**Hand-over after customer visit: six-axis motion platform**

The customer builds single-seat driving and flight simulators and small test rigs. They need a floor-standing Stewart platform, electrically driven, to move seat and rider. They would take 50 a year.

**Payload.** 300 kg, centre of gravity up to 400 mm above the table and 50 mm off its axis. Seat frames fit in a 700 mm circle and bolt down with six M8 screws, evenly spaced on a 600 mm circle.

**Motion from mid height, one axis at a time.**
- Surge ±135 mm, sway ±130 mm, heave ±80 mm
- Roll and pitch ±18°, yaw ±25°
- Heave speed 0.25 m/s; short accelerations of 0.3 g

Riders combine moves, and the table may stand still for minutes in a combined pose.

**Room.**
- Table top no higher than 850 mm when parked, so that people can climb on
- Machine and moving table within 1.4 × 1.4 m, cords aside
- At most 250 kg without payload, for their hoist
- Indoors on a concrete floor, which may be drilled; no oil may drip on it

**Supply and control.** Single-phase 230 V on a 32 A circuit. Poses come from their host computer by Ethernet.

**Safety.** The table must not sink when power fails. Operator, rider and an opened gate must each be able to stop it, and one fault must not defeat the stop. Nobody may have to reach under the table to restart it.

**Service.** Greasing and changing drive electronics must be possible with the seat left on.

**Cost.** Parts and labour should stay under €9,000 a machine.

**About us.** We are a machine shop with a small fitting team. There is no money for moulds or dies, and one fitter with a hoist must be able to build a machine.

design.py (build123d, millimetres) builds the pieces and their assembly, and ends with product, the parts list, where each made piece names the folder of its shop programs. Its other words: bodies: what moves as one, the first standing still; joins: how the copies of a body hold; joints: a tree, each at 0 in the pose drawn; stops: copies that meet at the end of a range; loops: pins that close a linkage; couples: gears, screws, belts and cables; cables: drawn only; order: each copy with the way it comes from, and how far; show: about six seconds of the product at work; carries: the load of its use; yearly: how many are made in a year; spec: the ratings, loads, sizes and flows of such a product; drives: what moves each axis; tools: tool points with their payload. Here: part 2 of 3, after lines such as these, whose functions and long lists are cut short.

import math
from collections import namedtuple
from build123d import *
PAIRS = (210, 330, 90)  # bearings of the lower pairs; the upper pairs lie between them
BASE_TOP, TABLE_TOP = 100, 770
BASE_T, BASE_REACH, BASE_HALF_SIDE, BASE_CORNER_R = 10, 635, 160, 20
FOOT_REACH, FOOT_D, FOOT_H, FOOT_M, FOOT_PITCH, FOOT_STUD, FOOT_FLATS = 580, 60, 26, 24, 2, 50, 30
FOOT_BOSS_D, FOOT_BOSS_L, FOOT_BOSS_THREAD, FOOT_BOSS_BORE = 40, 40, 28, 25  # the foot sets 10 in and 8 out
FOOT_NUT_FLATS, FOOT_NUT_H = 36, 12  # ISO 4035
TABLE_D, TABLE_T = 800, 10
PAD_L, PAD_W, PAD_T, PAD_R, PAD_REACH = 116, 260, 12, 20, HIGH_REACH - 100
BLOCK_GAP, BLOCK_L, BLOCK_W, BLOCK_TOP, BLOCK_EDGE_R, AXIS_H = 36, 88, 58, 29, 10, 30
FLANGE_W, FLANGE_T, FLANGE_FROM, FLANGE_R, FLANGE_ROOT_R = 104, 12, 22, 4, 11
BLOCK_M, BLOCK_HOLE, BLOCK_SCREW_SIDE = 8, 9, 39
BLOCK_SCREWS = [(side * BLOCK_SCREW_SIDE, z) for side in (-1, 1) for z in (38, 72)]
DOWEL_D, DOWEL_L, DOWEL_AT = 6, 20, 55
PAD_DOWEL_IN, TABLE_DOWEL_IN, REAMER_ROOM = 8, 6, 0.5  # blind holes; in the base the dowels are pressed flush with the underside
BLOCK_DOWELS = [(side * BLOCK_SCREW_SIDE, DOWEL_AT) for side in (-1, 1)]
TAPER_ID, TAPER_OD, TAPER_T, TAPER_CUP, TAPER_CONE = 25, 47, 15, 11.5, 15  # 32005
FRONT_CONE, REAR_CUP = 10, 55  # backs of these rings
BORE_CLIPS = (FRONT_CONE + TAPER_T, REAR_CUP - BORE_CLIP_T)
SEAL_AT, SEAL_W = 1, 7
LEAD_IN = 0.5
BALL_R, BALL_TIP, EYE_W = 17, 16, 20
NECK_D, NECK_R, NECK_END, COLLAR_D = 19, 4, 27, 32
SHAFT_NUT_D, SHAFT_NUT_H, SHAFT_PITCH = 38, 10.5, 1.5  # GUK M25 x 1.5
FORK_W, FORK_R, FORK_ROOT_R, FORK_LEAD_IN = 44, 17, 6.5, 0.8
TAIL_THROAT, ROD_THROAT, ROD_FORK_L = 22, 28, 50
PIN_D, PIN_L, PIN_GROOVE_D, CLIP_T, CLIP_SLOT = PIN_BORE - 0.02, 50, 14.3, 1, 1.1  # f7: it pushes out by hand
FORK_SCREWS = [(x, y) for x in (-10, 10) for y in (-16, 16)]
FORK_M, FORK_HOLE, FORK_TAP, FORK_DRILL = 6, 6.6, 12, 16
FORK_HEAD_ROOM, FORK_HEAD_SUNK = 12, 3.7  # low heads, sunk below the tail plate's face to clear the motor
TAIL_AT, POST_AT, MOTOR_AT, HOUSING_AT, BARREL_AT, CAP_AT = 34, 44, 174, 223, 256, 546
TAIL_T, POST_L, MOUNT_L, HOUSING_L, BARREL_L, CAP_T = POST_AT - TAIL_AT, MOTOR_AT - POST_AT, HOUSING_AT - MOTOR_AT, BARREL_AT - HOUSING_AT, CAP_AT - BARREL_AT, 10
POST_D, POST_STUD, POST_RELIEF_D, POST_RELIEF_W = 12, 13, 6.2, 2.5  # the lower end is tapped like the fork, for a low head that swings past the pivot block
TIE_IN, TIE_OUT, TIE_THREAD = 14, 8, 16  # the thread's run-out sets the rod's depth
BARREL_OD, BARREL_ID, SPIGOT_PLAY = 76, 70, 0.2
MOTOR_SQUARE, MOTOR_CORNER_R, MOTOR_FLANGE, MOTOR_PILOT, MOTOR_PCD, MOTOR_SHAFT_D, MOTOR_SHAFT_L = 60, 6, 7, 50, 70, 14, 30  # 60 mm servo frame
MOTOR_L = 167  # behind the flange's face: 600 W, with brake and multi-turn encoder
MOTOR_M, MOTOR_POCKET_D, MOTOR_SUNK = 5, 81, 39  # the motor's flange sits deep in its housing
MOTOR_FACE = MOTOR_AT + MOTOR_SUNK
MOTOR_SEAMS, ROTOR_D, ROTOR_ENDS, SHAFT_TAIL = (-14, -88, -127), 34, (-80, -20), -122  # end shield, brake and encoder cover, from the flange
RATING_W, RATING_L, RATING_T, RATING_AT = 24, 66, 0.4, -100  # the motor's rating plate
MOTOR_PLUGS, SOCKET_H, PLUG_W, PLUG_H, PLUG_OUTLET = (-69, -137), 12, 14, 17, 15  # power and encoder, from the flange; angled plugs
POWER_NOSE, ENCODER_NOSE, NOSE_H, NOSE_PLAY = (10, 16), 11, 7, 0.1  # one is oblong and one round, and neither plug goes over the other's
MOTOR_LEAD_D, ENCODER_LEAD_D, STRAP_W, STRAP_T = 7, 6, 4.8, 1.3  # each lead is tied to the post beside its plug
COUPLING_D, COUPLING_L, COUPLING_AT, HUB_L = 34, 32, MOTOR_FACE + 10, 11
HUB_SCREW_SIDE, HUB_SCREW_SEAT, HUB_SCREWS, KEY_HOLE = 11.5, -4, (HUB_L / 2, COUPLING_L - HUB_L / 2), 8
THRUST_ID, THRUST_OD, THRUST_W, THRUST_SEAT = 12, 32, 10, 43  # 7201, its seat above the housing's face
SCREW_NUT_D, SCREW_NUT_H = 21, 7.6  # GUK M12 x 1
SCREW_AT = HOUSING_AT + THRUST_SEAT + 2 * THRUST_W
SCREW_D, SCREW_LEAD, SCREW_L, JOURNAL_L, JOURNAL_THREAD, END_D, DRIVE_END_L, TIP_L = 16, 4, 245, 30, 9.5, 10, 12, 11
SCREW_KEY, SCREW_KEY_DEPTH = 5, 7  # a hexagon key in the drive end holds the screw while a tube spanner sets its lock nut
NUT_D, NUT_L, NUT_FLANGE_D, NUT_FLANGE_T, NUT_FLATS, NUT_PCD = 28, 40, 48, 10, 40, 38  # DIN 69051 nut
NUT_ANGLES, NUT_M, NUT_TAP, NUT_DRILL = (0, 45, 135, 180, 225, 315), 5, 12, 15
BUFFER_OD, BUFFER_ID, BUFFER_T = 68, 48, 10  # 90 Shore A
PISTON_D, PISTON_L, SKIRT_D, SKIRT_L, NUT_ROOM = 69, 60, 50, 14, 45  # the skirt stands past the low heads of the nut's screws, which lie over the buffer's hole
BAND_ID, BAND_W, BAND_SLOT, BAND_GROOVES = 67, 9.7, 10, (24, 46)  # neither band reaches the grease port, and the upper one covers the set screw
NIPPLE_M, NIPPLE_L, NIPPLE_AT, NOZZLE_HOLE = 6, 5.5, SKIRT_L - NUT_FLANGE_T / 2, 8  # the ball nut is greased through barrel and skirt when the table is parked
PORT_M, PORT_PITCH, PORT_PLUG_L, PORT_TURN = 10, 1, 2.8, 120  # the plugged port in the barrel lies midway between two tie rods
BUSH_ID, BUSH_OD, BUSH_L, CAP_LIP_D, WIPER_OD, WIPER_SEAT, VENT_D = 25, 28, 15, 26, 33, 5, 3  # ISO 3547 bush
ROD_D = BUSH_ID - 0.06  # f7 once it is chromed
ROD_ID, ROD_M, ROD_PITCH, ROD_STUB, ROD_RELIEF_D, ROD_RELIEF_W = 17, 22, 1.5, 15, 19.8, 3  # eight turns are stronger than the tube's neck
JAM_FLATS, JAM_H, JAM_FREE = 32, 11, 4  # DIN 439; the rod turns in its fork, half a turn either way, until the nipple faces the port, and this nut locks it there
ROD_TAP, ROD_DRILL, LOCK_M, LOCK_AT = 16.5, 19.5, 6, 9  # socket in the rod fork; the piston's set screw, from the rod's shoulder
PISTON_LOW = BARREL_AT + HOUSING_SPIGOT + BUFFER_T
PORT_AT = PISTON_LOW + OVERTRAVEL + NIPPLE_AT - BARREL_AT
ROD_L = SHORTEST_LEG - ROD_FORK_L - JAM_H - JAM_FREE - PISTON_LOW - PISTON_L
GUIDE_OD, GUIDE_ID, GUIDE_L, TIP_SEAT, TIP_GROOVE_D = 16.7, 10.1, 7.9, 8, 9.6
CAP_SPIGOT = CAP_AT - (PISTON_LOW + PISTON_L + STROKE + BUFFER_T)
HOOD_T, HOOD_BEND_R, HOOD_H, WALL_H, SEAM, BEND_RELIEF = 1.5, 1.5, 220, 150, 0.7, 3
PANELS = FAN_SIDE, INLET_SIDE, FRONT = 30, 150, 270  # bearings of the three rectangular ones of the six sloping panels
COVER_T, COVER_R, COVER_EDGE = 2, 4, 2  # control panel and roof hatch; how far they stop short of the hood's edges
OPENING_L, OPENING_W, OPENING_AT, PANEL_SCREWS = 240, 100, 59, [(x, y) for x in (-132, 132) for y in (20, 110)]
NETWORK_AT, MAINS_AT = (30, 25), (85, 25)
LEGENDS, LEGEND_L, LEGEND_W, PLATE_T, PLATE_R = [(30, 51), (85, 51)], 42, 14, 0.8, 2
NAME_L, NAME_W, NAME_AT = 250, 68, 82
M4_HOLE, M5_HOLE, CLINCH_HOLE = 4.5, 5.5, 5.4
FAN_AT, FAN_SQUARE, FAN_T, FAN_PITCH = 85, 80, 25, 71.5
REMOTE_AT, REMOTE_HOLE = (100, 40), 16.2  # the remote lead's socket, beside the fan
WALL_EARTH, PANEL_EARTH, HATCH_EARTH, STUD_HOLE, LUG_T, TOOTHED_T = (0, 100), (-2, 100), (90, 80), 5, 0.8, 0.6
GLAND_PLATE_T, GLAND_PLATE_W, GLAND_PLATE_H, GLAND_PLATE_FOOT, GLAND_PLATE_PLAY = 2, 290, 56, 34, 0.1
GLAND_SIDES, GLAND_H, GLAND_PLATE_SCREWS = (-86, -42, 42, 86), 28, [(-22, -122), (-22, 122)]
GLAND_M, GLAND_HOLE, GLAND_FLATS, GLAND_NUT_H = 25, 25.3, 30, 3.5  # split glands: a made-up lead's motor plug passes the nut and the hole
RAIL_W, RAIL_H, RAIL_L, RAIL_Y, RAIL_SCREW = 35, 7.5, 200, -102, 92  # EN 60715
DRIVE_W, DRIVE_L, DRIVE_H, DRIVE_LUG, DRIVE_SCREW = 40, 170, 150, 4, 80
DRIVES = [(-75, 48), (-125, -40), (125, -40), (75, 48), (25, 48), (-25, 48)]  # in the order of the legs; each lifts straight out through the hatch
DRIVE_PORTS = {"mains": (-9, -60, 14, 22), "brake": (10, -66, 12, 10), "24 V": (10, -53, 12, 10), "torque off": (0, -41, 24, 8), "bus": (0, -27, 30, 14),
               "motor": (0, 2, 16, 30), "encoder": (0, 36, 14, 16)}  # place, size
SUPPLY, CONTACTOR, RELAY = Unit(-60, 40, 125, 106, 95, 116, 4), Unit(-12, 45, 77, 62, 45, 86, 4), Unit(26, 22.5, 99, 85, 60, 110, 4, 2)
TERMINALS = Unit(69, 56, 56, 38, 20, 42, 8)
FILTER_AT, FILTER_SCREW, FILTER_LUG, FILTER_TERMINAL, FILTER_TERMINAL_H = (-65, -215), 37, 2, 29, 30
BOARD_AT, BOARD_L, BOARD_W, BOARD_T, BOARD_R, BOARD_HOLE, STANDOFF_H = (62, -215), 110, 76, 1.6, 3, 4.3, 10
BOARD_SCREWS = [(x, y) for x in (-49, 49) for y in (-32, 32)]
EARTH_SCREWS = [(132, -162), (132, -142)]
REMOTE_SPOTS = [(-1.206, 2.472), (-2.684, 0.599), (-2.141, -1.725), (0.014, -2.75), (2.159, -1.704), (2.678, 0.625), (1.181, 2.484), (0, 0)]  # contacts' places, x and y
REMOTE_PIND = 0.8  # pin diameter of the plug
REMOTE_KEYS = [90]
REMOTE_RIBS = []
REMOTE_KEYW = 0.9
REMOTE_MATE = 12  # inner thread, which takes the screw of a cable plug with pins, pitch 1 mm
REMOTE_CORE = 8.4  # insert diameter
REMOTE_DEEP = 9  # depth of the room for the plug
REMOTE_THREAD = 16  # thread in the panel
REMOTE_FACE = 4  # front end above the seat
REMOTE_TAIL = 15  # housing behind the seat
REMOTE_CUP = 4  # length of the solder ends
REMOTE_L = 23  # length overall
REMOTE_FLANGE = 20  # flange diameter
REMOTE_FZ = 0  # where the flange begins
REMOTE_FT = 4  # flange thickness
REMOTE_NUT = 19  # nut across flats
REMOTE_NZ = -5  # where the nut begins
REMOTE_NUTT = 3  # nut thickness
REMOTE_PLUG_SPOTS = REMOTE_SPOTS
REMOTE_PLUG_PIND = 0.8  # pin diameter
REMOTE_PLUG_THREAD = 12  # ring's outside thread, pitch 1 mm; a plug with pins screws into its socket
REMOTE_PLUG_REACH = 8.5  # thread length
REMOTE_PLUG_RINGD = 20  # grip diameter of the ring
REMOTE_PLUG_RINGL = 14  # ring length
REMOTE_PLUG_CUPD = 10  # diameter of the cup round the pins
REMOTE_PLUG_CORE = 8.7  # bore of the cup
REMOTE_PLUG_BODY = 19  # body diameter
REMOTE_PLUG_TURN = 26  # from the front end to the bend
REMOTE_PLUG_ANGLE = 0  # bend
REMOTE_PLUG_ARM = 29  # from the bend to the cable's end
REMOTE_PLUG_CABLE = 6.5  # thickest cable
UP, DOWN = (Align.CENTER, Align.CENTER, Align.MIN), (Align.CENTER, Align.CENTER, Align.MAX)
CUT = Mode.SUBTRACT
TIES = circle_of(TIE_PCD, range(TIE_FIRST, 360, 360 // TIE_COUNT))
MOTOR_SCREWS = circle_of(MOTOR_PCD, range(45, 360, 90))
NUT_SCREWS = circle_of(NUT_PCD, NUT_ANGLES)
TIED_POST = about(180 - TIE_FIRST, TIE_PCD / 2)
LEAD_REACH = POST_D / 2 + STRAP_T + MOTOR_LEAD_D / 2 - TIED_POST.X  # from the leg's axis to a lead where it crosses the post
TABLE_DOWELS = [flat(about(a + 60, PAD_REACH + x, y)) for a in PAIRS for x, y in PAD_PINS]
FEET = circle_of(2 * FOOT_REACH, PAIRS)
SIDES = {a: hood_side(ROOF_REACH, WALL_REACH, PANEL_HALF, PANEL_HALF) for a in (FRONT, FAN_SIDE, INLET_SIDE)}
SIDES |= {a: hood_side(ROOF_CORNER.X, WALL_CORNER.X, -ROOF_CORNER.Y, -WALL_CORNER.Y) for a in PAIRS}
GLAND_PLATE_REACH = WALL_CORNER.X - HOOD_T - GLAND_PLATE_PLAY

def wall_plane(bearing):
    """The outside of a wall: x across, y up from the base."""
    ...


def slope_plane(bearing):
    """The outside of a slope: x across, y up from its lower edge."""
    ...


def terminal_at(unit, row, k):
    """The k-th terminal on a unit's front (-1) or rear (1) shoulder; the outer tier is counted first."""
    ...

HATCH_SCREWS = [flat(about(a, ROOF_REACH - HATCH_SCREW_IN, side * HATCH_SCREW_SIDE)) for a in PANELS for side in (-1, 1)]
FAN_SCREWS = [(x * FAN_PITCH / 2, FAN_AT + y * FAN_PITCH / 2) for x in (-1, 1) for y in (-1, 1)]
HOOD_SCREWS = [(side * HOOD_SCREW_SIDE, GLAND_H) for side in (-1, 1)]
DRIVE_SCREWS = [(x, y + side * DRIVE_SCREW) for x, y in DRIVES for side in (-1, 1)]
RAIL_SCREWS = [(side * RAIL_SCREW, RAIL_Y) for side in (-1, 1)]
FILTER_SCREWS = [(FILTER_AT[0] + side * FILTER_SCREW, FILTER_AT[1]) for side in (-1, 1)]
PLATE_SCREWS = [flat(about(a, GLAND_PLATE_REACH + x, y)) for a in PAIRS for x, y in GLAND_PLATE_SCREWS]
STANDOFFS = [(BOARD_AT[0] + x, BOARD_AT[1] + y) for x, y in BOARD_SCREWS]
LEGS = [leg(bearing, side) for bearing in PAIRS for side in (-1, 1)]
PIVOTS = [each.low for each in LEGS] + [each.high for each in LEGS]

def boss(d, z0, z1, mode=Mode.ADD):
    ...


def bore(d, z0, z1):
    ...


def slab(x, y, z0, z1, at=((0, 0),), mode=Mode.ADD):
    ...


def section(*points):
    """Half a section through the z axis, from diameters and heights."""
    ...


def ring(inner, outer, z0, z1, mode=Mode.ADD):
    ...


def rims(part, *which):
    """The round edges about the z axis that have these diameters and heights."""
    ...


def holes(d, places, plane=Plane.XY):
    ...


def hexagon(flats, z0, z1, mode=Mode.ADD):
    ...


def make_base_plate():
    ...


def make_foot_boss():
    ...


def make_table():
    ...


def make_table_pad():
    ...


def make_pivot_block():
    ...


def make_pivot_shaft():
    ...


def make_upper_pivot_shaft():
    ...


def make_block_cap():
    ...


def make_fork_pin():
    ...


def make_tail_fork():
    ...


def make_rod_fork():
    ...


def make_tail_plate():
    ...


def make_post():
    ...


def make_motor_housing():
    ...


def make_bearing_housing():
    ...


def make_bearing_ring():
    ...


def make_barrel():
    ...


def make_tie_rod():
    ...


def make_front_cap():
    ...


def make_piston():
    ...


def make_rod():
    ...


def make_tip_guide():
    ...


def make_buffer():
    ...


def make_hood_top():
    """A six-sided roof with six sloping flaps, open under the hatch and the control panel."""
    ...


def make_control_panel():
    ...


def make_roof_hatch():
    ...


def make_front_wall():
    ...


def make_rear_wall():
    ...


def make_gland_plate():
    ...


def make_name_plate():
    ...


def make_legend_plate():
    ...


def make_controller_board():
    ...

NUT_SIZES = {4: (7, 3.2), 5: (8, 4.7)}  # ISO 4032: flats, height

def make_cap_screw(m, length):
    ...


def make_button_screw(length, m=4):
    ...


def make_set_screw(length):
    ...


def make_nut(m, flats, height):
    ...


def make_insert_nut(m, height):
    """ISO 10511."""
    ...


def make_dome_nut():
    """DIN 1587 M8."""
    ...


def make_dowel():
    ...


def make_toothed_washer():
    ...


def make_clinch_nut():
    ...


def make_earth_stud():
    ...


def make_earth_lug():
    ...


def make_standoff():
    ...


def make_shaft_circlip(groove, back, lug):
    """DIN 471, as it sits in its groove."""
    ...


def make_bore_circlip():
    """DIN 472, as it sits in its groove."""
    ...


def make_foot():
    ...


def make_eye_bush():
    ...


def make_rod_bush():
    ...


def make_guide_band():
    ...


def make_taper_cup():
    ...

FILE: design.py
def make_taper_cone():
    low = TAPER_T - TAPER_CONE
    with BuildPart() as cone:
        revolve(section((TAPER_ID, low), (31, low), (31, 2), (38.68, 2), (43.68, 11), (36, 12.5), (36, TAPER_T), (TAPER_ID + 1.6, TAPER_T), (TAPER_ID, TAPER_T - 0.8)), Axis.Z)
    return cone.part


def make_bearing_nut(m, outer, height):
    with BuildPart() as nut:
        ring(m, outer, 0, height)
        chamfer(rims(nut, (outer, 0), (outer, height)), 1.5)
        with PolarLocations(outer / 2, 4):
            Box(outer / 7, outer / 7, 3 * height, mode=CUT)
    return nut.part


def make_lip_seal(shaft, outer, width):
    """A cased seal, open toward +z, with its lip on the shaft."""
    room = outer - shaft
    with BuildPart() as seal:
        revolve(section((shaft + 0.25 * room, 0), (outer - 1, 0), (outer, 0.5), (outer, width), (outer - 0.25 * room, width), (outer - 0.25 * room, 0.3 * width),
                        (shaft + 0.4 * room, 0.3 * width), (shaft + 0.3 * room, 0.9 * width), (shaft, 0.8 * width), (shaft, 0.65 * width)), Axis.Z)
    return seal.part


def make_thrust_inner():
    with BuildPart() as inner:
        revolve(section((THRUST_ID, 0), (18.4, 0), (18.4, 2), (24, 2), (27.9, 5), (24, 8), (18.4, 8), (18.4, THRUST_W), (THRUST_ID, THRUST_W)), Axis.Z)
    return inner.part


def make_thrust_outer():
    with BuildPart() as outer:
        revolve(section((25.6, 0), (THRUST_OD - 1, 0), (THRUST_OD, 0.5), (THRUST_OD, THRUST_W - 0.5), (THRUST_OD - 1, THRUST_W), (25.6, THRUST_W), (25.6, 6.85), (28, 5), (25.6, 3.15)), Axis.Z)
    return outer.part


def make_ball_screw():
    with BuildPart() as screw:
        boss(SCREW_D, 0, SCREW_L)
        boss(THRUST_ID, -JOURNAL_L, 0)
        boss(END_D, -JOURNAL_L - DRIVE_END_L, SCREW_L + TIP_L)
        chamfer(rims(screw, (SCREW_D, SCREW_L), (END_D, -JOURNAL_L - DRIVE_END_L), (END_D, SCREW_L + TIP_L)), LEAD_IN)
        ring(TIP_GROOVE_D, SCREW_D, SCREW_L + TIP_SEAT, SCREW_L + TIP_SEAT + CLIP_SLOT, CUT)
        slab(2, END_D, -JOURNAL_L - DRIVE_END_L, -JOURNAL_L - 0.5, [(END_D / 2, 0)], CUT)  # driving flat
        with BuildSketch(Plane.XY.offset(-JOURNAL_L - DRIVE_END_L)):
            RegularPolygon(SCREW_KEY / 2, 6, major_radius=False, rotation=30)
        extrude(amount=SCREW_KEY_DEPTH, mode=CUT)
    return screw.part


def make_ball_nut():
    with BuildPart() as nut:
        boss(NUT_FLANGE_D, -NUT_FLANGE_T, 0)
        slab(NUT_FLANGE_D, NUT_FLATS, -NUT_FLANGE_T, 0, mode=Mode.INTERSECT)
        boss(NUT_D - 0.02, 0, NUT_L - NUT_FLANGE_T)
        chamfer(rims(nut, (NUT_D - 0.02, NUT_L - NUT_FLANGE_T)), 0.8)
        holes(M5_HOLE, NUT_SCREWS)
        holes(SCREW_D + 0.1, [(0, 0)])
        with Locations(Plane.ZX), Locations((-NUT_FLANGE_T / 2, 0, NUT_FLATS / 2)):
            Cylinder(NIPPLE_M / 2, NIPPLE_L + 2, align=DOWN, mode=CUT)
            Cylinder(1, NUT_FLATS / 2, align=DOWN, mode=CUT)
    return nut.part


def make_grease_nipple():
    """DIN 3405 D: a funnel for a pointed nozzle."""
    with BuildPart() as nipple:
        hexagon(7, 0, 3)
        boss(NIPPLE_M, -NIPPLE_L, 0)
        revolve(section((0, -NIPPLE_L), (2, -NIPPLE_L), (2, 1.5), (5.5, 3), (0, 3)), Axis.Z, mode=CUT)
    return nipple.part


def make_port_plug():
    with BuildPart() as plug:
        boss(14, 0, 2.5)
        chamfer(rims(plug, (14, 2.5)), 1)
        boss(PORT_M, -PORT_PLUG_L, 0)
        hexagon(4, -1, 2.5, CUT)
    return plug.part


def make_coupling():
    """Two slit clamping hubs, one keyed and one with a flat, joined by a steel bellows."""
    step = MOTOR_FACE + MOTOR_SHAFT_L + 1 - COUPLING_AT
    with BuildPart() as coupling:
        boss(COUPLING_D, 0, COUPLING_L)
        for k in range(3):
            ring(COUPLING_D - 8, COUPLING_D + 1, HUB_L + 4 * k, HUB_L + 4 * k + 2, CUT)
        bore(MOTOR_SHAFT_D, 0, step)
        bore(END_D, step, COUPLING_L)
        slab(2, END_D, step + 1, COUPLING_L, [(END_D / 2, 0)])
        slab(10, 5.05, 0, step, [(4.4, 0)], CUT)
        for z in HUB_SCREWS:
            slab(1.5, COUPLING_D / 2, z - HUB_L / 2, z + HUB_L / 2, [(0, COUPLING_D / 4 + 1)], CUT)
            with Locations(Plane.YZ), Locations((HUB_SCREW_SIDE, z)):
                Cylinder(2, COUPLING_D, align=UP, mode=CUT)
                Cylinder(2.15, COUPLING_D, align=DOWN, mode=CUT)
                with Locations((0, 0, HUB_SCREW_SEAT)):
                    Cylinder(3.7, COUPLING_D, align=DOWN, mode=CUT)
    return coupling.part


def make_motor_case():
    with BuildPart() as case:
        with BuildSketch():
            RectangleRounded(MOTOR_SQUARE, MOTOR_SQUARE, MOTOR_CORNER_R)
        extrude(amount=-MOTOR_L)
        slab(13, 13, -MOTOR_L, -MOTOR_FLANGE, MOTOR_SCREWS, CUT)
        holes(M5_HOLE, MOTOR_SCREWS)
        for z in MOTOR_SEAMS:
            with BuildSketch(Plane.XY.offset(z)):
                Rectangle(2 * MOTOR_SQUARE, 2 * MOTOR_SQUARE)
                Rectangle(MOTOR_SQUARE - 1.2, MOTOR_SQUARE - 1.2, mode=CUT)
            extrude(amount=-1, mode=CUT)
        boss(MOTOR_PILOT - 0.03, 0, 3)
        power, encoder = (Plane((-MOTOR_SQUARE / 2 - SOCKET_H, 0, z), x_dir=(0, 0, 1), z_dir=(-1, 0, 0)) for z in MOTOR_PLUGS)
        with Locations(power):
            Box(18, 22, SOCKET_H + 1, align=DOWN)
        with BuildSketch(power):
            RectangleRounded(*POWER_NOSE, 2)
        extrude(amount=NOSE_H)
        with Locations(encoder):
            Cylinder(8, SOCKET_H + 1, align=DOWN)
            Cylinder(ENCODER_NOSE / 2, NOSE_H, align=UP)
        bore(15.06, SHAFT_TAIL - 1, 3)
        bore(ROTOR_D + 0.06, ROTOR_ENDS[0] - 0.05, ROTOR_ENDS[1] + 0.05)
    return case.part


def make_motor_shaft():
    with BuildPart() as shaft:
        boss(15, SHAFT_TAIL, 3)
        boss(ROTOR_D, *ROTOR_ENDS)
        boss(MOTOR_SHAFT_D, 3, MOTOR_SHAFT_L)
        slab(5, 5, 12, MOTOR_SHAFT_L - 2, [(6.5, 0)])  # key, DIN 6885
    return shaft.part


def make_rating_plate():
    with BuildPart() as plate:
        with BuildSketch():
            RectangleRounded(RATING_W, RATING_L, PLATE_R)
        extrude(amount=RATING_T)
    return plate.part


def plug_outlet(lead_d):
    """The lead leaves toward +y."""
    with Locations(Plane.ZX), Locations((LEAD_REACH - MOTOR_SQUARE / 2 - SOCKET_H, 0)):
        Cylinder(lead_d / 2 + 2, PLUG_OUTLET, align=UP)


def make_motor_plug():
    with BuildPart() as plug:
        slab(PLUG_W, 20, 0, PLUG_H)
        fillet(plug.edges().filter_by(Axis.Z), 4)
        plug_outlet(MOTOR_LEAD_D)
        with BuildSketch():
            RectangleRounded(*[size + NOSE_PLAY for size in POWER_NOSE], 2)
        extrude(amount=NOSE_H, mode=CUT)
    return plug.part


def make_encoder_plug():
    with BuildPart() as plug:
        boss(PLUG_W, 0, PLUG_H)
        plug_outlet(ENCODER_LEAD_D)
        bore(ENCODER_NOSE + NOSE_PLAY, 0, NOSE_H)
    return plug.part


def make_cable_tie():
    """One turn round the post, which is its z axis, and one across it round the lead."""
    lead_at = -LEAD_REACH - TIED_POST.X
    with BuildPart() as tie:
        boss(POST_D + 2 * STRAP_T, -STRAP_W / 2, STRAP_W / 2)
        with Locations((lead_at, 0, 0)):
            Cylinder(MOTOR_LEAD_D / 2 + STRAP_T - 0.2, STRAP_W, rotation=(90, 0, 0))
            with Locations((0, 0, MOTOR_LEAD_D / 2 + 0.5)):
                Box(7.9, 7.9, 5.6, align=UP)  # head
            Cylinder(MOTOR_LEAD_D / 2, POST_D, rotation=(90, 0, 0), mode=CUT)
        bore(POST_D, -STRAP_W, STRAP_W)
    return tie.part


# ---------------------------------------------------------------- Bought electrics

def make_servo_drive():
    body = DRIVE_L - 24
    with BuildPart() as drive:
        slab(DRIVE_W, DRIVE_L, 0, DRIVE_LUG)
        slab(DRIVE_W, body, 0, DRIVE_H - 12)
        slab(4, body, DRIVE_LUG + 2, 70, [(x, 0) for x in (-13, -6)], CUT)  # cooling channels
        slab(30, 16, DRIVE_H - 13, DRIVE_H, [(0, 60)], CUT)  # display
        for x, y, wide, long in DRIVE_PORTS.values():
            slab(wide, long, DRIVE_H - 12, DRIVE_H, [(x, y)])
        holes(M5_HOLE, [(0, side * DRIVE_SCREW) for side in (-1, 1)])
    return drive.part


def make_rail():
    with BuildPart() as rail:
        slab(RAIL_L, 27, 0, RAIL_H)
        slab(RAIL_L, RAIL_W, RAIL_H - 1, RAIL_H)
        slab(RAIL_L, 25, 1, RAIL_H, mode=CUT)
        holes(M5_HOLE, [(side * RAIL_SCREW, 0) for side in (-1, 1)])
    return rail.part


def make_rail_unit(size):
    """Switchgear that clips on an EN 60715 rail, whose face is z = 0; terminals on each shoulder."""
    with BuildPart() as unit:
        slab(size.wide, size.long, 0, size.shoulder)
        slab(size.wide, size.nose, size.shoulder, size.high)
        for side in (-1, 1):
            slab(size.wide, 1.5, -2.5, 0, [(0, side * (RAIL_W / 2 + 0.8))])
            slab(size.wide, 1.4, -2.5, -1.05, [(0, side * (RAIL_W / 2 + 0.1))])
        with Locations((0, 0, size.shoulder)), Locations(*[terminal_at(size, row, k) for row in (-1, 1) for k in range(size.ways * size.tiers)]):
            Hole(2.5, 5)
    return unit.part


def make_filter():
    with BuildPart() as case:
        slab(60, 50, 0, 40)
        fillet(case.edges().filter_by(Axis.Z), 4)
        slab(2 * FILTER_SCREW + 12, 16, 0, FILTER_LUG)
        holes(M5_HOLE, [(side * FILTER_SCREW, 0) for side in (-1, 1)])
    return case.part


def make_filter_terminals():
    with BuildPart() as terminals:
        slab(30, 8, 20, FILTER_TERMINAL_H)
    return terminals.part


def make_fan_frame():
    with BuildPart() as fan:
        with BuildSketch(Plane.XY, Plane.XY.offset(FAN_T - 4)):
            RectangleRounded(FAN_SQUARE, FAN_SQUARE, 3.5)
        extrude(amount=4)
        boss(FAN_SQUARE - 0.4, 0, FAN_T)
        bore(76.4, 0, FAN_T)
        boss(35, 0, 3)
        slab(78, 4, 0, 3)
        slab(4, 78, 0, 3)
        with GridLocations(FAN_PITCH, FAN_PITCH, 2, 2):
            Cylinder(4, FAN_T, align=UP)
            Hole(4.3 / 2)
    return fan.part


def make_fan_rotor():
    with BuildPart() as rotor:
        boss(35, 3.05, FAN_T - 0.5)
        with Locations((0, 0, 14)), PolarLocations(26, 7):
            Box(21, 18, 1.2, rotation=(40, 0, 0))
    return rotor.part


def make_socket(room):
    """A round panel socket; the plug's nose goes into its room."""
    with BuildPart() as socket:
        boss(31, 0, 3)
        boss(24, 3, 11)
        boss(22, -16, 0)
        bore(room, 0, 11)
    return socket.part


def make_socket_insert():
    with BuildPart() as insert:
        boss(17, -26, -16)
    return insert.part


def make_mains_plug():
    with BuildPart() as plug:
        boss(18, 0, 11)
        boss(28, 11, 21)
        boss(22, 21, 40)
        fillet(rims(plug, (22, 40)), 7)
        with Locations(Plane.YZ), Locations((0, 29)):
            Cylinder(7.5, 38, align=UP)
    return plug.part


def make_network_plug():
    with BuildPart() as plug:
        boss(16, 0, 20)
        with Locations((0, 0, 20)):
            Cone(8, 4, 10, align=UP)
    return plug.part


def make_remote_shell():
    with BuildPart() as shell:
        with Locations((0, 0, -REMOTE_TAIL)):
            Cylinder(REMOTE_THREAD / 2, REMOTE_TAIL + REMOTE_FACE, align=(Align.CENTER, Align.CENTER, Align.MIN))
        with Locations((0, 0, REMOTE_FZ)):
            Cylinder(REMOTE_FLANGE / 2, REMOTE_FT, align=(Align.CENTER, Align.CENTER, Align.MIN))
        chamfer(shell.faces().sort_by(Axis.Z)[-1].edges(), 0.4)
        Cylinder(REMOTE_MATE / 2, 3 * REMOTE_L, mode=Mode.SUBTRACT)
    return shell.part


def make_remote_insert():
    with BuildPart() as insert:
        with Locations((0, 0, -REMOTE_TAIL)):
            Cylinder(REMOTE_MATE / 2 - 0.03, REMOTE_TAIL + REMOTE_FACE - REMOTE_DEEP, align=(Align.CENTER, Align.CENTER, Align.MIN))
            Cylinder(REMOTE_CORE / 2, REMOTE_TAIL + REMOTE_FACE - 0.5, align=(Align.CENTER, Align.CENTER, Align.MIN))
        for turn in REMOTE_KEYS:  # keyways of the coding
            with Locations(Location((0, 0, REMOTE_FACE), (0, 0, turn)) * Location((REMOTE_CORE / 2, 0, 0))):
                Box(0.7, REMOTE_KEYW, 2 * REMOTE_DEEP, mode=Mode.SUBTRACT)
        for turn in REMOTE_RIBS:  # coding B has a rib instead, so that no A plug enters
            with Locations(Location((0, 0, REMOTE_FACE - 0.5 - REMOTE_DEEP / 2), (0, 0, turn)) * Location((REMOTE_CORE / 2, 0, 0))):
                Box(1.2, REMOTE_KEYW, REMOTE_DEEP)
        with Locations(*REMOTE_SPOTS):
            Cylinder(REMOTE_PIND / 2 + 0.23, 3 * REMOTE_L, mode=Mode.SUBTRACT)
    return insert.part


def make_remote_contacts():
    with BuildPart() as contacts:
        with BuildSketch(Plane.XY.offset(-REMOTE_TAIL - REMOTE_CUP)):
            with Locations(*REMOTE_SPOTS):
                Circle(REMOTE_PIND / 2 + 0.2)
        extrude(amount=REMOTE_L - 0.8)
        for z, depth in ((REMOTE_FACE - 0.8, -REMOTE_DEEP), (-REMOTE_TAIL - REMOTE_CUP, REMOTE_CUP - 0.8)):  # for the plug's pins, and for the solder
            with BuildSketch(Plane.XY.offset(z)):
                with Locations(*REMOTE_SPOTS):
                    Circle(REMOTE_PIND / 2 + 0.02)
            extrude(amount=depth, mode=Mode.SUBTRACT)
    return contacts.part

def make_remote_nut():
    with BuildPart() as nut:
        with BuildSketch(Plane.XY.offset(REMOTE_NZ)):
            RegularPolygon(REMOTE_NUT / 2, 6, major_radius=False)
            Circle(REMOTE_THREAD / 2 + 0.04, mode=Mode.SUBTRACT)
        extrude(amount=REMOTE_NUTT)
    return nut.part


def make_remote_plug_body():
    arm = Location((0, 0, REMOTE_PLUG_TURN), (0, REMOTE_PLUG_ANGLE, 0))
    with BuildPart() as body:
        with Locations((0, 0, 0.4)):
            Cylinder(REMOTE_PLUG_CUPD / 2, REMOTE_PLUG_RINGL + 1, align=(Align.CENTER, Align.CENTER, Align.MIN))
        with Locations((0, 0, REMOTE_PLUG_RINGL + 0.1)):
            Cylinder(REMOTE_PLUG_BODY / 2, REMOTE_PLUG_TURN - REMOTE_PLUG_RINGL - 0.1, align=(Align.CENTER, Align.CENTER, Align.MIN))
        with Locations((0, 0, REMOTE_PLUG_TURN)):
            Sphere(REMOTE_PLUG_BODY / 2)  # the elbow, hidden in a straight plug
        with BuildSketch(Plane(arm)):
            Circle(REMOTE_PLUG_BODY / 2)
        extrude(amount=REMOTE_PLUG_ARM - 10)
        with BuildSketch(Plane(arm * Location((0, 0, REMOTE_PLUG_ARM - 10)))):
            Circle(REMOTE_PLUG_BODY / 2 - 0.8)
            with PolarLocations(REMOTE_PLUG_BODY / 2 - 0.8, 12):  # the gland nut's grip
                Circle(0.7, mode=Mode.SUBTRACT)
        extrude(amount=10)
        with BuildSketch(Plane(arm * Location((0, 0, REMOTE_PLUG_ARM)))):
            Circle(REMOTE_PLUG_CABLE / 2)
        extrude(amount=-12, mode=Mode.SUBTRACT)
        with BuildSketch():
            Circle(REMOTE_PLUG_CORE / 2)
        extrude(amount=REMOTE_PLUG_REACH + 0.5, mode=Mode.SUBTRACT)
        with Locations((0, REMOTE_PLUG_CORE / 2, 0.4)):  # the key
            Box(0.7, 0.5, REMOTE_PLUG_REACH + 0.5, align=(Align.CENTER, Align.CENTER, Align.MIN))
        with Locations(*REMOTE_PLUG_SPOTS):
            Cylinder(REMOTE_PLUG_PIND / 2 + 0.03, 2 * REMOTE_PLUG_RINGL, mode=Mode.SUBTRACT)
    return body.part


def make_remote_plug_ring():
    with BuildPart() as ring:
        Cylinder(REMOTE_PLUG_THREAD / 2, REMOTE_PLUG_RINGL, align=(Align.CENTER, Align.CENTER, Align.MIN))
        chamfer(ring.faces().sort_by(Axis.Z)[0].edges(), 0.4)
        with BuildSketch(Plane.XY.offset(REMOTE_PLUG_REACH)):
            Circle(REMOTE_PLUG_RINGD / 2)
            with PolarLocations(REMOTE_PLUG_RINGD / 2, 24):
                Rectangle(0.7, 0.7, mode=Mode.SUBTRACT)
        extrude(amount=REMOTE_PLUG_RINGL - REMOTE_PLUG_REACH)
        Cylinder(REMOTE_PLUG_CUPD / 2 + 0.1, 3 * REMOTE_PLUG_RINGL, mode=Mode.SUBTRACT)
    return ring.part


def make_remote_plug_pins():
    with BuildPart() as pins:
        with BuildSketch(Plane.XY.offset(1.5)):
            with Locations(*REMOTE_PLUG_SPOTS):
                Circle(REMOTE_PLUG_PIND / 2)
        extrude(amount=REMOTE_PLUG_RINGL - 1.5)
        chamfer(pins.faces().group_by(Axis.Z)[0].edges(), 0.2 * REMOTE_PLUG_PIND)
    return pins.part


def make_gland():
    """Two halves that close round a slit rubber insert."""
    with BuildPart() as gland:
        revolve(section((18, -10), (GLAND_M, -10), (GLAND_M, 0), (28, 0), (28, 19), (24, 22), (MOTOR_LEAD_D, 22), (MOTOR_LEAD_D, 8), (18, 8)), Axis.Z)
        add(make_nut(18, GLAND_FLATS, 7))
        slab(GLAND_FLATS, 0.4, 21, 22, mode=CUT)  # the seam of its two halves
    return gland.part


# ---------------------------------------------------------------- Places

def lift(z):
    return Pos(0, 0, z)


def pattern(places, z=0, turn=Rot()):
    return [Pos(x, y, z) * turn for x, y in places]


def in_each(frames, *places):
    return [outer * place for outer in frames for place in places]


OVER = Rot(180, 0, 0)
BLOCKS, SHAFT_NUTS, PINS = ([getattr(each, part) for each in PIVOTS] for part in ("block", "nut", "pin"))
BARRELS, RODS = [each.barrel for each in LEGS], [each.rod for each in LEGS]
PISTONS = [each.tube * lift(PISTON_LOW + each.out) * Rot(0, 0, -90) for each in LEGS]
TUBES = [each.tube * lift(BARREL_AT) for each in LEGS]
LEAD_WAYS = [(side, -side) for bearing in PAIRS for side in (-1, 1)]  # a leg's power lead leaves away from its neighbour, the encoder lead toward it
LEADS = [(each.barrel * lift(MOTOR_FACE + z), way) for each, ways in zip(LEGS, LEAD_WAYS) for z, way in zip(MOTOR_PLUGS, ways)]
PLUGS = [at * Pos(-MOTOR_SQUARE / 2 - SOCKET_H, 0) * Rot(0, -90, 90 - 90 * way) for at, way in LEADS]
BLOCK_PINS = [block * Pos(x, -AXIS_H - depth, z) * Rot(-90, 0, 0) for block, depth in zip(BLOCKS, [BASE_T] * len(LEGS) + [PAD_DOWEL_IN] * len(LEGS)) for x, z in BLOCK_DOWELS]
DECK = lift(BASE_TOP)
ROOF, SLOPE = DECK * lift(HOOD_H), DECK * Location(slope_plane(FRONT))
HATCH, PANEL = ROOF * lift(COVER_T), SLOPE * lift(COVER_T)
WALLS = {a: DECK * Location(wall_plane(a)) for a in SIDES}
GLAND_PLATES = [DECK * Rot(0, 0, a) * Pos(GLAND_PLATE_REACH, 0, 0) for a in PAIRS]
RAIL_FACE = DECK * Pos(0, RAIL_Y, RAIL_H)
FAN = WALLS[FAN_SIDE] * Pos(0, FAN_AT, -HOOD_T) * OVER
REMOTE = WALLS[FAN_SIDE] * Pos(*REMOTE_AT)
REMOTE_PLUG = REMOTE * lift(REMOTE_FACE - REMOTE_PLUG_REACH)
STUDS = [face * Pos(*at) * OVER for face, at in ((WALLS[PAIRS[-1]], WALL_EARTH), (PANEL, PANEL_EARTH), (HATCH, HATCH_EARTH))]
DECK_LUGS = pattern(EARTH_SCREWS, BASE_TOP, Rot(0, 0, 180))
STUD_LUGS = [stud * lift(sheet) * Rot(0, 0, turn) for stud, sheet, turn in zip(STUDS, (HOOD_T, COVER_T, COVER_T), (90, 0, 90))]
BOARD = DECK * Pos(*BOARD_AT, STANDOFF_H)
TAPER_SEATS = (lift(FRONT_CONE + TAPER_T) * OVER, lift(REAR_CUP))
THRUST_SEATS = (lift(SCREW_AT - 2 * THRUST_W), lift(SCREW_AT - THRUST_W))
JAM_AT = PISTON_L + ROD_L + JAM_FREE
FOOT_BOSS_AT = BASE_TOP - BASE_T - FOOT_BOSS_L
PISTON_LOCK_L = 20

if __name__ == "__main__":
    def copies(shape, places):
        return [place * shape for place in places]

    assembly = Compound(children=[
        lift(BASE_TOP - BASE_T) * make_base_plate(),  # Base plate-1
        *copies(make_foot_boss(), pattern(FEET, FOOT_BOSS_AT)),  # Foot boss
        *copies(make_foot(), pattern(FEET)),  # Foot
        *copies(make_nut(FOOT_M, FOOT_NUT_FLATS, FOOT_NUT_H), pattern(FEET, FOOT_BOSS_AT, OVER)),  # Foot nut
        lift(TABLE_TOP - TABLE_T) * make_table(),  # Table-1
        *copies(make_table_pad(), [Rot(0, 0, a + 60) * Pos(PAD_REACH, 0, TABLE_TOP - TABLE_T - PAD_T) for a in PAIRS]),  # Table pad
        *copies(make_dowel(), pattern(TABLE_DOWELS, TABLE_TOP - TABLE_T + TABLE_DOWEL_IN, OVER)),  # Pad dowel

        *copies(make_pivot_block(), BLOCKS),  # Pivot block
        *copies(make_cap_screw(BLOCK_M, 20), in_each(BLOCKS, *[Pos(x, FLANGE_T - AXIS_H, z) * Rot(-90, 0, 0) for x, z in BLOCK_SCREWS])),  # Block screw
        *copies(make_dowel(), BLOCK_PINS),  # Dowel
        *copies(make_bore_circlip(), in_each(BLOCKS, *map(lift, BORE_CLIPS))),  # Bore circlip
        *copies(make_taper_cup(), in_each(BLOCKS, *TAPER_SEATS)),  # Taper bearing cup
        *copies(make_taper_cone(), in_each(BLOCKS, *TAPER_SEATS)),  # Taper bearing cone
        *copies(make_lip_seal(COLLAR_D, TAPER_OD, SEAL_W), in_each(BLOCKS, lift(SEAL_AT))),  # Shaft seal
        *copies(make_block_cap(), in_each(BLOCKS, lift(BLOCK_L))),  # Block cap
        *copies(make_pivot_shaft(), [each.low.shaft for each in LEGS]),  # Pivot shaft
        *copies(make_upper_pivot_shaft(), [each.high.shaft for each in LEGS]),  # Upper pivot shaft
        *copies(make_bearing_nut(TAPER_ID, SHAFT_NUT_D, SHAFT_NUT_H), SHAFT_NUTS),  # Shaft lock nut
        *copies(make_eye_bush(), in_each(PINS, lift(-EYE_W / 2) * OVER, lift(EYE_W / 2))),  # Eye bush
        *copies(make_fork_pin(), PINS),  # Fork pin
        *copies(make_shaft_circlip(PIN_GROOVE_D, 2.2, 3.6), in_each(PINS, lift(-FORK_W / 2 - CLIP_T), lift(FORK_W / 2))),  # Pin circlip

        *copies(make_tail_fork(), BARRELS),  # Tail fork
        *copies(make_tail_plate(), in_each(BARRELS, lift(TAIL_AT))),  # Tail plate
        *copies(make_button_screw(16, FORK_M), in_each(BARRELS, *pattern(FORK_SCREWS, POST_AT - FORK_HEAD_SUNK))),  # Fork screw
        *copies(make_post(), in_each(BARRELS, *pattern(TIES, POST_AT))),  # Post
        *copies(make_button_screw(20, FORK_M), in_each(BARRELS, *pattern(TIES, TAIL_AT, OVER))),  # Post screw
        *copies(make_motor_case(), in_each(BARRELS, lift(MOTOR_FACE))),  # Servo motor
        *copies(make_motor_shaft(), in_each(BARRELS, lift(MOTOR_FACE))),  # Servo motor shaft
        *copies(make_rating_plate(), in_each(BARRELS, Pos(0, MOTOR_SQUARE / 2, MOTOR_FACE + RATING_AT) * Rot(-90, 0, 0))),  # Rating plate
        *copies(make_motor_plug(), PLUGS[0::2]),  # Motor plug
        *copies(make_encoder_plug(), PLUGS[1::2]),  # Encoder plug
        *copies(make_cable_tie(), [at * Pos(TIED_POST.X, way * TIED_POST.Y) for at, way in LEADS]),  # Cable tie
        *copies(make_cap_screw(MOTOR_M, 16), in_each(BARRELS, *pattern(MOTOR_SCREWS, MOTOR_FACE - MOTOR_FLANGE, OVER))),  # Motor screw
        *copies(make_motor_housing(), in_each(BARRELS, lift(MOTOR_AT))),  # Motor housing
        *copies(make_coupling(), in_each(BARRELS, lift(COUPLING_AT))),  # Coupling
        *copies(make_cap_screw(4, 12), in_each(BARRELS, *[Pos(HUB_SCREW_SEAT, HUB_SCREW_SIDE, COUPLING_AT + z) * Rot(0, -90, 0) for z in HUB_SCREWS])),  # Coupling screw
        *copies(make_bearing_housing(), in_each(BARRELS, lift(HOUSING_AT))),  # Bearing housing
        *copies(make_thrust_outer(), in_each(BARRELS, *THRUST_SEATS)),  # Screw bearing outer ring
        *copies(make_thrust_inner(), in_each(BARRELS, *THRUST_SEATS)),  # Screw bearing inner ring
        *copies(make_bearing_ring(), in_each(BARRELS, lift(SCREW_AT))),  # Bearing ring
        *copies(make_bearing_nut(THRUST_ID, SCREW_NUT_D, SCREW_NUT_H), in_each(BARRELS, THRUST_SEATS[0] * OVER)),  # Screw lock nut
        *copies(make_ball_screw(), in_each(BARRELS, lift(SCREW_AT))),  # Ball screw
        *copies(make_tip_guide(), in_each(BARRELS, lift(SCREW_AT + SCREW_L))),  # Tip guide
        *copies(make_shaft_circlip(TIP_GROOVE_D, 1.8, 2.9), in_each(BARRELS, lift(SCREW_AT + SCREW_L + TIP_SEAT))),  # Tip circlip
        *copies(make_buffer(), in_each(BARRELS, lift(PISTON_LOW - BUFFER_T), lift(CAP_AT - CAP_SPIGOT - BUFFER_T))),  # Buffer
        *copies(make_barrel(), TUBES),  # Barrel
        *copies(make_port_plug(), in_each(TUBES, Pos(BARREL_OD / 2, 0, PORT_AT) * Rot(0, 90, 0))),  # Port plug
        *copies(make_tie_rod(), in_each(BARRELS, *pattern(TIES, HOUSING_AT - TIE_IN))),  # Tie rod
        *copies(make_front_cap(), in_each(BARRELS, lift(CAP_AT))),  # Front cap
        *copies(make_rod_bush(), in_each(BARRELS, lift(CAP_AT - CAP_SPIGOT))),  # Rod bush
        *copies(make_lip_seal(ROD_D, WIPER_OD, WIPER_SEAT), in_each(BARRELS, lift(CAP_AT + CAP_T - WIPER_SEAT))),  # Wiper seal
        *copies(make_dome_nut(), in_each(BARRELS, *pattern(TIES, CAP_AT + CAP_T))),  # Tie rod nut

        *copies(make_piston(), PISTONS),  # Piston
        *copies(make_guide_band(), in_each(PISTONS, *[lift(z + (BAND_SLOT - BAND_W) / 2) for z in BAND_GROOVES])),  # Guide band
        *copies(make_ball_nut(), in_each(PISTONS, lift(SKIRT_L))),  # Ball nut
        *copies(make_grease_nipple(), in_each(PISTONS, Pos(0, NUT_FLATS / 2, NIPPLE_AT) * Rot(-90, 0, 0))),  # Grease nipple
        *copies(make_button_screw(20, NUT_M), in_each(PISTONS, *pattern(NUT_SCREWS, SKIRT_L - NUT_FLANGE_T, OVER))),  # Nut screw
        *copies(make_rod(), in_each(RODS, lift(PISTON_L))),  # Rod
        *copies(make_set_screw(PISTON_LOCK_L), in_each(PISTONS, Pos(ROD_M / 2 + PISTON_LOCK_L, 0, PISTON_L - LOCK_AT) * Rot(0, 90, 0))),  # Piston set screw
        *copies(make_nut(ROD_M, JAM_FLATS, JAM_H), in_each(RODS, lift(JAM_AT))),  # Rod jam nut
        *copies(make_rod_fork(), in_each(RODS, lift(JAM_AT + JAM_H + ROD_FORK_L) * OVER)),  # Rod fork

        DECK * make_hood_top(),  # Hood top-1
        DECK * make_front_wall(),  # Front wall-1
        DECK * make_rear_wall(),  # Rear wall-1
        *copies(make_gland_plate(), GLAND_PLATES),  # Gland plate
        *copies(make_cap_screw(5, 10), pattern(PLATE_SCREWS, BASE_TOP + GLAND_PLATE_T)),  # Gland plate screw
        *copies(make_gland(), in_each(GLAND_PLATES, *[Pos(0, y, GLAND_H) * Rot(0, 90, 0) for y in GLAND_SIDES])),  # Cable gland
        *copies(make_nut(GLAND_M, GLAND_FLATS, GLAND_NUT_H), in_each(GLAND_PLATES, *[Pos(-GLAND_PLATE_T, y, GLAND_H) * Rot(0, -90, 0) for y in GLAND_SIDES])),  # Gland nut
        *copies(make_clinch_nut(), in_each(GLAND_PLATES, *[Pos(-GLAND_PLATE_T, y, z) * Rot(0, -90, 0) for y, z in HOOD_SCREWS])),  # Hood clinch nut
        *copies(make_button_screw(8), in_each([WALLS[a] for a in PAIRS], *pattern(HOOD_SCREWS))),  # Hood screw
        SLOPE * make_control_panel(),  # Control panel-1
        ROOF * make_roof_hatch(),  # Roof hatch-1
        *copies(make_clinch_nut(), in_each([SLOPE], *pattern(PANEL_SCREWS, -HOOD_T, OVER)) + in_each([ROOF], *pattern(HATCH_SCREWS, -HOOD_T, OVER))),  # Cover clinch nut
        *copies(make_button_screw(6), in_each([PANEL], *pattern(PANEL_SCREWS))),  # Panel screw
        *copies(make_button_screw(6), in_each([HATCH], *pattern(HATCH_SCREWS))),  # Hatch screw
        WALLS[FRONT] * Pos(0, NAME_AT) * make_name_plate(),  # Name plate-1
        *copies(make_legend_plate(), in_each([PANEL], *pattern(LEGENDS))),  # Legend plate
        PANEL * Pos(*MAINS_AT) * make_socket(18),  # Mains inlet-1
        PANEL * Pos(*MAINS_AT) * make_socket_insert(),  # Mains inlet insert-1
        PANEL * Pos(*MAINS_AT) * make_mains_plug(),  # Mains plug-1
        PANEL * Pos(*NETWORK_AT) * make_socket(16),  # Network socket-1
        PANEL * Pos(*NETWORK_AT) * make_socket_insert(),  # Network socket insert-1
        PANEL * Pos(*NETWORK_AT) * make_network_plug(),  # Network plug-1
        *copies(make_nut(22, 26, 4), in_each([PANEL], *pattern((MAINS_AT, NETWORK_AT), -COVER_T, OVER))),  # Panel nut
        REMOTE * make_remote_shell(),  # Remote stop socket-1
        REMOTE * make_remote_insert(),  # Remote stop socket insert-1
        REMOTE * make_remote_contacts(),  # Remote stop socket contacts-1
        REMOTE * lift(-HOOD_T - REMOTE_NUTT - REMOTE_NZ) * make_remote_nut(),  # Remote stop socket nut-1
        REMOTE_PLUG * make_remote_plug_body(),  # Remote stop plug-1
        REMOTE_PLUG * make_remote_plug_ring(),  # Remote stop plug ring-1
        REMOTE_PLUG * make_remote_plug_pins(),  # Remote stop plug pins-1
        FAN * make_fan_frame(),  # Fan frame-1
        FAN * make_fan_rotor(),  # Fan rotor-1
        *copies(make_button_screw(35), in_each([WALLS[FAN_SIDE]], *pattern(FAN_SCREWS))),  # Fan screw
        *copies(make_insert_nut(4, 5), in_each([WALLS[FAN_SIDE]], *pattern(FAN_SCREWS, -HOOD_T - FAN_T, OVER))),  # Fan nut
        *copies(make_earth_stud(), STUDS),  # Earth stud
        *copies(make_earth_lug(), STUD_LUGS + DECK_LUGS),  # Earth lug
        *copies(make_toothed_washer(), in_each(STUD_LUGS + DECK_LUGS, lift(LUG_T))),  # Toothed lock washer
        *copies(make_nut(5, *NUT_SIZES[5]), in_each(STUD_LUGS, lift(LUG_T + TOOTHED_T))),  # Earth nut
        *copies(make_cap_screw(5, 10), in_each(DECK_LUGS, lift(LUG_T + TOOTHED_T))),  # Earth screw

        *copies(make_servo_drive(), pattern(DRIVES, BASE_TOP)),  # Servo drive
        *copies(make_cap_screw(5, 12), pattern(DRIVE_SCREWS, BASE_TOP + DRIVE_LUG)),  # Drive screw
        DECK * Pos(0, RAIL_Y) * make_rail(),  # DIN rail-1
        *copies(make_cap_screw(5, 10), pattern(RAIL_SCREWS, BASE_TOP + 1)),  # Rail screw
        RAIL_FACE * Pos(SUPPLY.x, 0) * make_rail_unit(SUPPLY),  # Power supply-1
        RAIL_FACE * Pos(CONTACTOR.x, 0) * make_rail_unit(CONTACTOR),  # Contactor-1
        RAIL_FACE * Pos(RELAY.x, 0) * make_rail_unit(RELAY),  # Safety relay-1
        RAIL_FACE * Pos(TERMINALS.x, 0) * make_rail_unit(TERMINALS),  # Terminal block-1
        DECK * Pos(*FILTER_AT) * make_filter(),  # Mains filter-1
        *copies(make_filter_terminals(), [DECK * Pos(*FILTER_AT) * Pos(0, row * FILTER_TERMINAL) for row in (-1, 1)]),  # Filter terminals
        *copies(make_cap_screw(5, 10), pattern(FILTER_SCREWS, BASE_TOP + FILTER_LUG)),  # Filter screw
        *copies(make_standoff(), pattern(STANDOFFS, BASE_TOP)),  # Standoff
        BOARD * make_controller_board(),  # Controller board-1
        *copies(make_button_screw(8), in_each([BOARD], *pattern(BOARD_SCREWS, BOARD_T))),  # Board screw
    ])


# ---------------------------------------------------------------- Pieces

def made(name, material, finish):
    return {name: {"folder": name.lower().replace(" ", "_"), "material": material, "finish": finish}}


def bought(what, material, finish, grams, *threads, **more):
    return {"bought": what, "material": material, "finish": finish, "grams": grams, **({"threads": list(threads)} if threads else {}), **more}


def thread(male, d, pitch, z0, z1):
    return {"male": male, "d": d, "pitch": pitch, "from": [0, 0, z0], "to": [0, 0, z1]}


def standard(what, finish="zinc steel"):
    return {"bought": what, "finish": finish}


BLACK_POWDER, BLACK_ANODISED = "#1b1b1d powder paint", "#161618 anodised"
TAPER = "taper roller bearing 32005, 25 x 47 x 15"
ANGULAR = "angular contact ball bearing 7201 B 2RS, 12 x 32 x 10, matched back to back, sealed and greased for life"
# The screw is a ground one, as the nut of a rolled 16 x 4 stops at 3100 rpm. It has no preload, so that the nut can follow the play of the rod's guides
BALL_SCREW = f"ground ball screw and nut 16 x 4, C5, thread {SCREW_L} long, 9.5 kN, for 4300 rpm, axial play 0.05, with wipers"
MOTOR = f"AC servo motor 230 V 600 W, 60 mm frame, {MOTOR_L} behind the flange, 3000 rpm rated and 5000 at most, 1.91 N m rated, 5.7 N m peak, with brake 3.2 N m and 17-bit multi-turn absolute encoder"
COOLING_FAN = "axial fan 80 x 80 x 25, 24 V 2.4 W, 64 m3/h"
MAINS_FILTER, MAINS_INLET = "mains filter 250 V 30 A", "circular panel connector, 3 poles, 250 V 30 A"
NETWORK_SOCKET = "round RJ45 panel socket, 22 mm"
M12_SOCKET, M12_PLUG = "circular connector M12 A, 8 pins, panel, front mount, 30 V, 2 A", "circular cable plug M12 A, 8 pins, straight, 30 V, 2 A"
PANEL_THREAD = thread(True, 22, 1.5, -0.5, -13)

PIECES = {
    **made("Base plate", "mild steel S235", BLACK_POWDER),
    **made("Foot boss", "mild steel S235", BLACK_POWDER),
    **made("Table", "mild steel S235", "#3a3a3a powder paint"),
    **made("Table pad", "mild steel S235", "#3a3a3a powder paint"),
    **made("Pivot block", "steel C45", "nickel"),
    **made("Pivot shaft", "alloy steel 42CrMo4", "nickel"),
    **made("Upper pivot shaft", "alloy steel 42CrMo4", "nickel"),
    **made("Block cap", "free-cutting steel 11SMnPb30", "nickel"),
    **made("Fork pin", "bearing steel 100Cr6", "ground steel"),
    **made("Tail fork", "steel C45", "nickel"),
    **made("Rod fork", "steel C45", "blackened steel"),
    **made("Tail plate", "steel C45", "nickel"),
    **made("Post", "stainless steel 303", "stainless steel"),
    **made("Motor housing", "aluminium 6061-T6", BLACK_ANODISED),
    **made("Bearing housing", "aluminium 6061-T6", BLACK_ANODISED),
    **made("Bearing ring", "steel C45", "blackened steel"),
    **made("Barrel", "aluminium 6063-T6", "aluminium"),
    **made("Tie rod", "stainless steel 303", "stainless steel"),
    **made("Front cap", "aluminium 6061-T6", BLACK_ANODISED),
    **made("Piston", "aluminium 6061-T6", "aluminium"),
    **made("Rod", "steel C45", "chrome"),
    **made("Tip guide", "acetal (POM)", "white plastic"),
    **made("Buffer", "rubber NBR", "black rubber"),
    **made("Hood top", "steel DC01", BLACK_POWDER),
    **made("Front wall", "steel DC01", BLACK_POWDER),
    **made("Rear wall", "steel DC01", BLACK_POWDER),
    **made("Control panel", "steel DC01", BLACK_POWDER),
    **made("Roof hatch", "steel DC01", BLACK_POWDER),
    **made("Gland plate", "steel DC01", BLACK_POWDER),
    **made("Name plate", "aluminium 5052-H32", "aluminium"),
    **made("Legend plate", "ABS", "white plastic"),
    **made("Controller board", "FR4", "green"),

    "Foot": bought("hollow levelling foot M24 x 2 x 50, steel base 60, bore 14 for a floor anchor, 4000 kg", "steel", "zinc steel", 435, thread(True, FOOT_M, FOOT_PITCH, FOOT_H, FOOT_H + FOOT_STUD)),
    "Taper bearing cup": bought(TAPER, "bearing steel 100Cr6", "ground steel", 40),
    "Taper bearing cone": bought(TAPER, "bearing steel 100Cr6", "ground steel", 75),
    "Screw bearing outer ring": bought(ANGULAR, "bearing steel 100Cr6", "ground steel", 19),
    "Screw bearing inner ring": bought(ANGULAR, "bearing steel 100Cr6", "ground steel", 17),
    "Bore circlip": bought("bore circlip DIN 472 47 x 1.75, groove 49.5 x 1.85", "spring steel", "blackened steel", 6.5, flexible=True),
    "Pin circlip": bought("shaft circlip DIN 471 15 x 1, groove 14.3 x 1.1", "spring steel", "blackened steel", 0.7, flexible=True),
    "Tip circlip": bought("shaft circlip DIN 471 10 x 1, groove 9.6 x 1.1", "spring steel", "blackened steel", 0.4, flexible=True),
    "Shaft seal": bought("rotary shaft seal 32 x 47 x 7, type A, nbr", "rubber NBR", "black rubber", 14),
    "Wiper seal": bought("metal-cased rod wiper seal 25 x 33 x 5, nbr", "rubber NBR", "black rubber", 5),
    "Shaft lock nut": bought("self-locking bearing nut GUK M25 x 1.5", "steel", "zinc steel", 45, thread(False, TAPER_ID, SHAFT_PITCH, 0, SHAFT_NUT_H)),
    "Screw lock nut": bought("self-locking bearing nut GUK M12 x 1", "steel", "zinc steel", 11, thread(False, THRUST_ID, 1, 0, SCREW_NUT_H)),
    "Eye bush": bought("flanged composite bush 15 x 17 x 9, flange 23", "steel with sintered bronze and PTFE lining", "tin-plated steel", 4.8),

    "Rod bush": bought("wrapped composite bush 25 x 28 x 15", "steel with sintered bronze and PTFE lining", "tin-plated steel", 14),
    "Guide band": bought("piston guide band 9.7 x 1.5 for a 70 bore, PTFE and bronze", "PTFE", "brown plastic", 9, flexible=True),
    "Ball screw": bought(BALL_SCREW, "bearing steel", "bright steel", 420, thread(True, THRUST_ID, 1, JOURNAL_THREAD + 1 - JOURNAL_L, -JOURNAL_L)),
    "Ball nut": bought(BALL_SCREW, "bearing steel", "grey steel", 190, {"male": False, "d": NIPPLE_M, "pitch": 1, "from": [0, NUT_FLATS / 2, -NUT_FLANGE_T / 2], "to": [0, NUT_FLATS / 2 - NIPPLE_L - 2, -NUT_FLANGE_T / 2]}),
    "Grease nipple": bought("flush grease nipple M6, DIN 3405 D", "steel", "zinc steel", 1.7, thread(True, NIPPLE_M, 1, 0, -NIPPLE_L)),
    "Port plug": bought("nylon blanking plug M10 x 1, short thread", "PA6", "grey plastic", 0.6, thread(True, PORT_M, PORT_PITCH, 0, -PORT_PLUG_L)),
    "Coupling": bought("bellows coupling with clamping hubs, 34 x 32, bores 14 and 10, 5 N m", "aluminium", "aluminium", 55,
                       *[{"male": False, "d": 4, "pitch": 0.7, "from": [0.75, HUB_SCREW_SIDE, z], "to": [11, HUB_SCREW_SIDE, z]} for z in HUB_SCREWS]),
    "Servo motor": bought(MOTOR, "aluminium", "black paint", 1520),
    "Servo motor shaft": bought(MOTOR, "steel", "bright steel", 470),
    "Rating plate": bought(MOTOR, "aluminium", "aluminium", 1.7),
    "Motor plug": bought("keyed servo power and brake plug, oblong shell, angled, with latch and cord grip, 6 poles, 250 V 12 A", "PA6", "black plastic", 8),
    "Encoder plug": bought("keyed servo encoder plug, round screened shell, angled, with latch and cord grip, 7 poles, 30 V 1 A", "PA6", "black plastic", 5),
    "Cable tie": bought("cable tie 4.8 x 200, nylon, 220 N", "PA6", "black plastic", 1, flexible=True),

    "Foot nut": standard("ISO4035 M24x2"),
    "Block screw": standard("ISO4762 M8x20"),
    **{name: standard(f"ISO2338 {DOWEL_D}x{DOWEL_L}", "ground steel") for name in ("Dowel", "Pad dowel")},
    "Fork screw": standard("ISO7380 M6x16"),
    "Post screw": standard("ISO7380 M6x20"),
    "Motor screw": standard("ISO4762 M5x16"),
    "Coupling screw": standard("ISO4762 M4x12"),
    "Nut screw": standard("ISO7380 M5x20"),
    "Tie rod nut": standard("DIN1587 M8", "chrome"),
    "Piston set screw": standard(f"ISO4026 M6x{PISTON_LOCK_L}"),
    "Rod jam nut": bought("hex thin nut DIN 439 M22x1.5, 32 across flats, 11 high", "steel", "blackened steel", 43, thread(False, ROD_M, ROD_PITCH, 0, JAM_H)),
    **{name: standard("ISO4762 M5x10") for name in ("Gland plate screw", "Rail screw", "Filter screw", "Earth screw")},
    "Drive screw": standard("ISO4762 M5x12"),
    **{name: standard("ISO7380 M4x8") for name in ("Hood screw", "Board screw")},
    **{name: standard("ISO7380 M4x6", "blackened steel") for name in ("Panel screw", "Hatch screw")},
    "Fan screw": standard("ISO7380 M4x35"),
    "Fan nut": standard("ISO10511 M4"),
    "Earth nut": standard("ISO4032 M5"),
    **{name: standard("CLINCH M4") for name in ("Hood clinch nut", "Cover clinch nut")},
    "Earth stud": standard("STUD M5x10"),
    "Cable gland": bought("split cable gland M25 x 1.5 for leads with plugs, insert 6 to 7 mm", "PA6", "black plastic", 16, thread(True, GLAND_M, 1.5, 0, -10)),
    "Gland nut": bought("hex lock nut M25x1.5, 30 across flats, 3.5 high", "brass", "nickel", 8.5, thread(False, GLAND_M, 1.5, 0, GLAND_NUT_H)),
    "Panel nut": bought("hex lock nut M22x1.5, 26 across flats, 4 high", "brass", "nickel", 6, thread(False, 22, 1.5, 0, 4)),
    "Standoff": bought("brass board pillar M4, 10 high, with an 8 mm stud", "brass", "brass", 3.6, thread(True, 4, 0.7, 0, -8), thread(False, 4, 0.7, STANDOFF_H, STANDOFF_H - 8)),
    "Toothed lock washer": bought("toothed lock washer DIN 6798 A 5.3", "spring steel", "zinc steel", 0.3),
    "Earth lug": bought("ring terminal 5.3 for 4 mm2", "copper", "tin", 1.2),

    "Servo drive": bought("AC servo drive 230 V 600 W, 6 A in, 4 A rated and 12 A peak out, CANopen, with two-channel safe torque off, separately fed brake output, "
                          "encoder battery and braking resistor", "PC-ABS", "dark grey plastic", 950),
    "DIN rail": bought("DIN rail EN 60715 35 x 7.5, 200 long", "steel", "zinc steel", 70),
    "Power supply": bought("DIN rail power supply 230 V to 24 V 240 W, 10 A, with hiccup overload protection", "PC", "grey plastic", 650),
    "Contactor": bought("DIN rail contactor 32 A, three poles, with mirror contact, coil 24 V DC", "PA6", "grey plastic", 480),
    "Safety relay": bought("DIN rail safety relay 24 V, two channels with cross-fault monitoring, monitored manual reset, one instant and four delayed contacts 6 A, plug-in terminals", "PA6", "yellow plastic", 190),
    "Terminal block": bought("DIN rail terminal block, 8 ways, each with bridged levels for L, N and earth, six with a 10 A fuse, 500 V 32 A", "PA6", "grey plastic", 160),
    "Mains filter": bought(MAINS_FILTER, "steel", "zinc steel", 250),
    "Filter terminals": bought(MAINS_FILTER, "PA6", "black plastic", 5),
    "Mains inlet": bought(MAINS_INLET, "zinc", "nickel", 35, PANEL_THREAD),
    "Mains inlet insert": bought(MAINS_INLET, "PA6", "black plastic", 5),
    "Mains plug": bought("circular cable plug, angled, with latch and cord grip, 3 poles, 250 V 30 A", "zinc", "grey steel", 60),
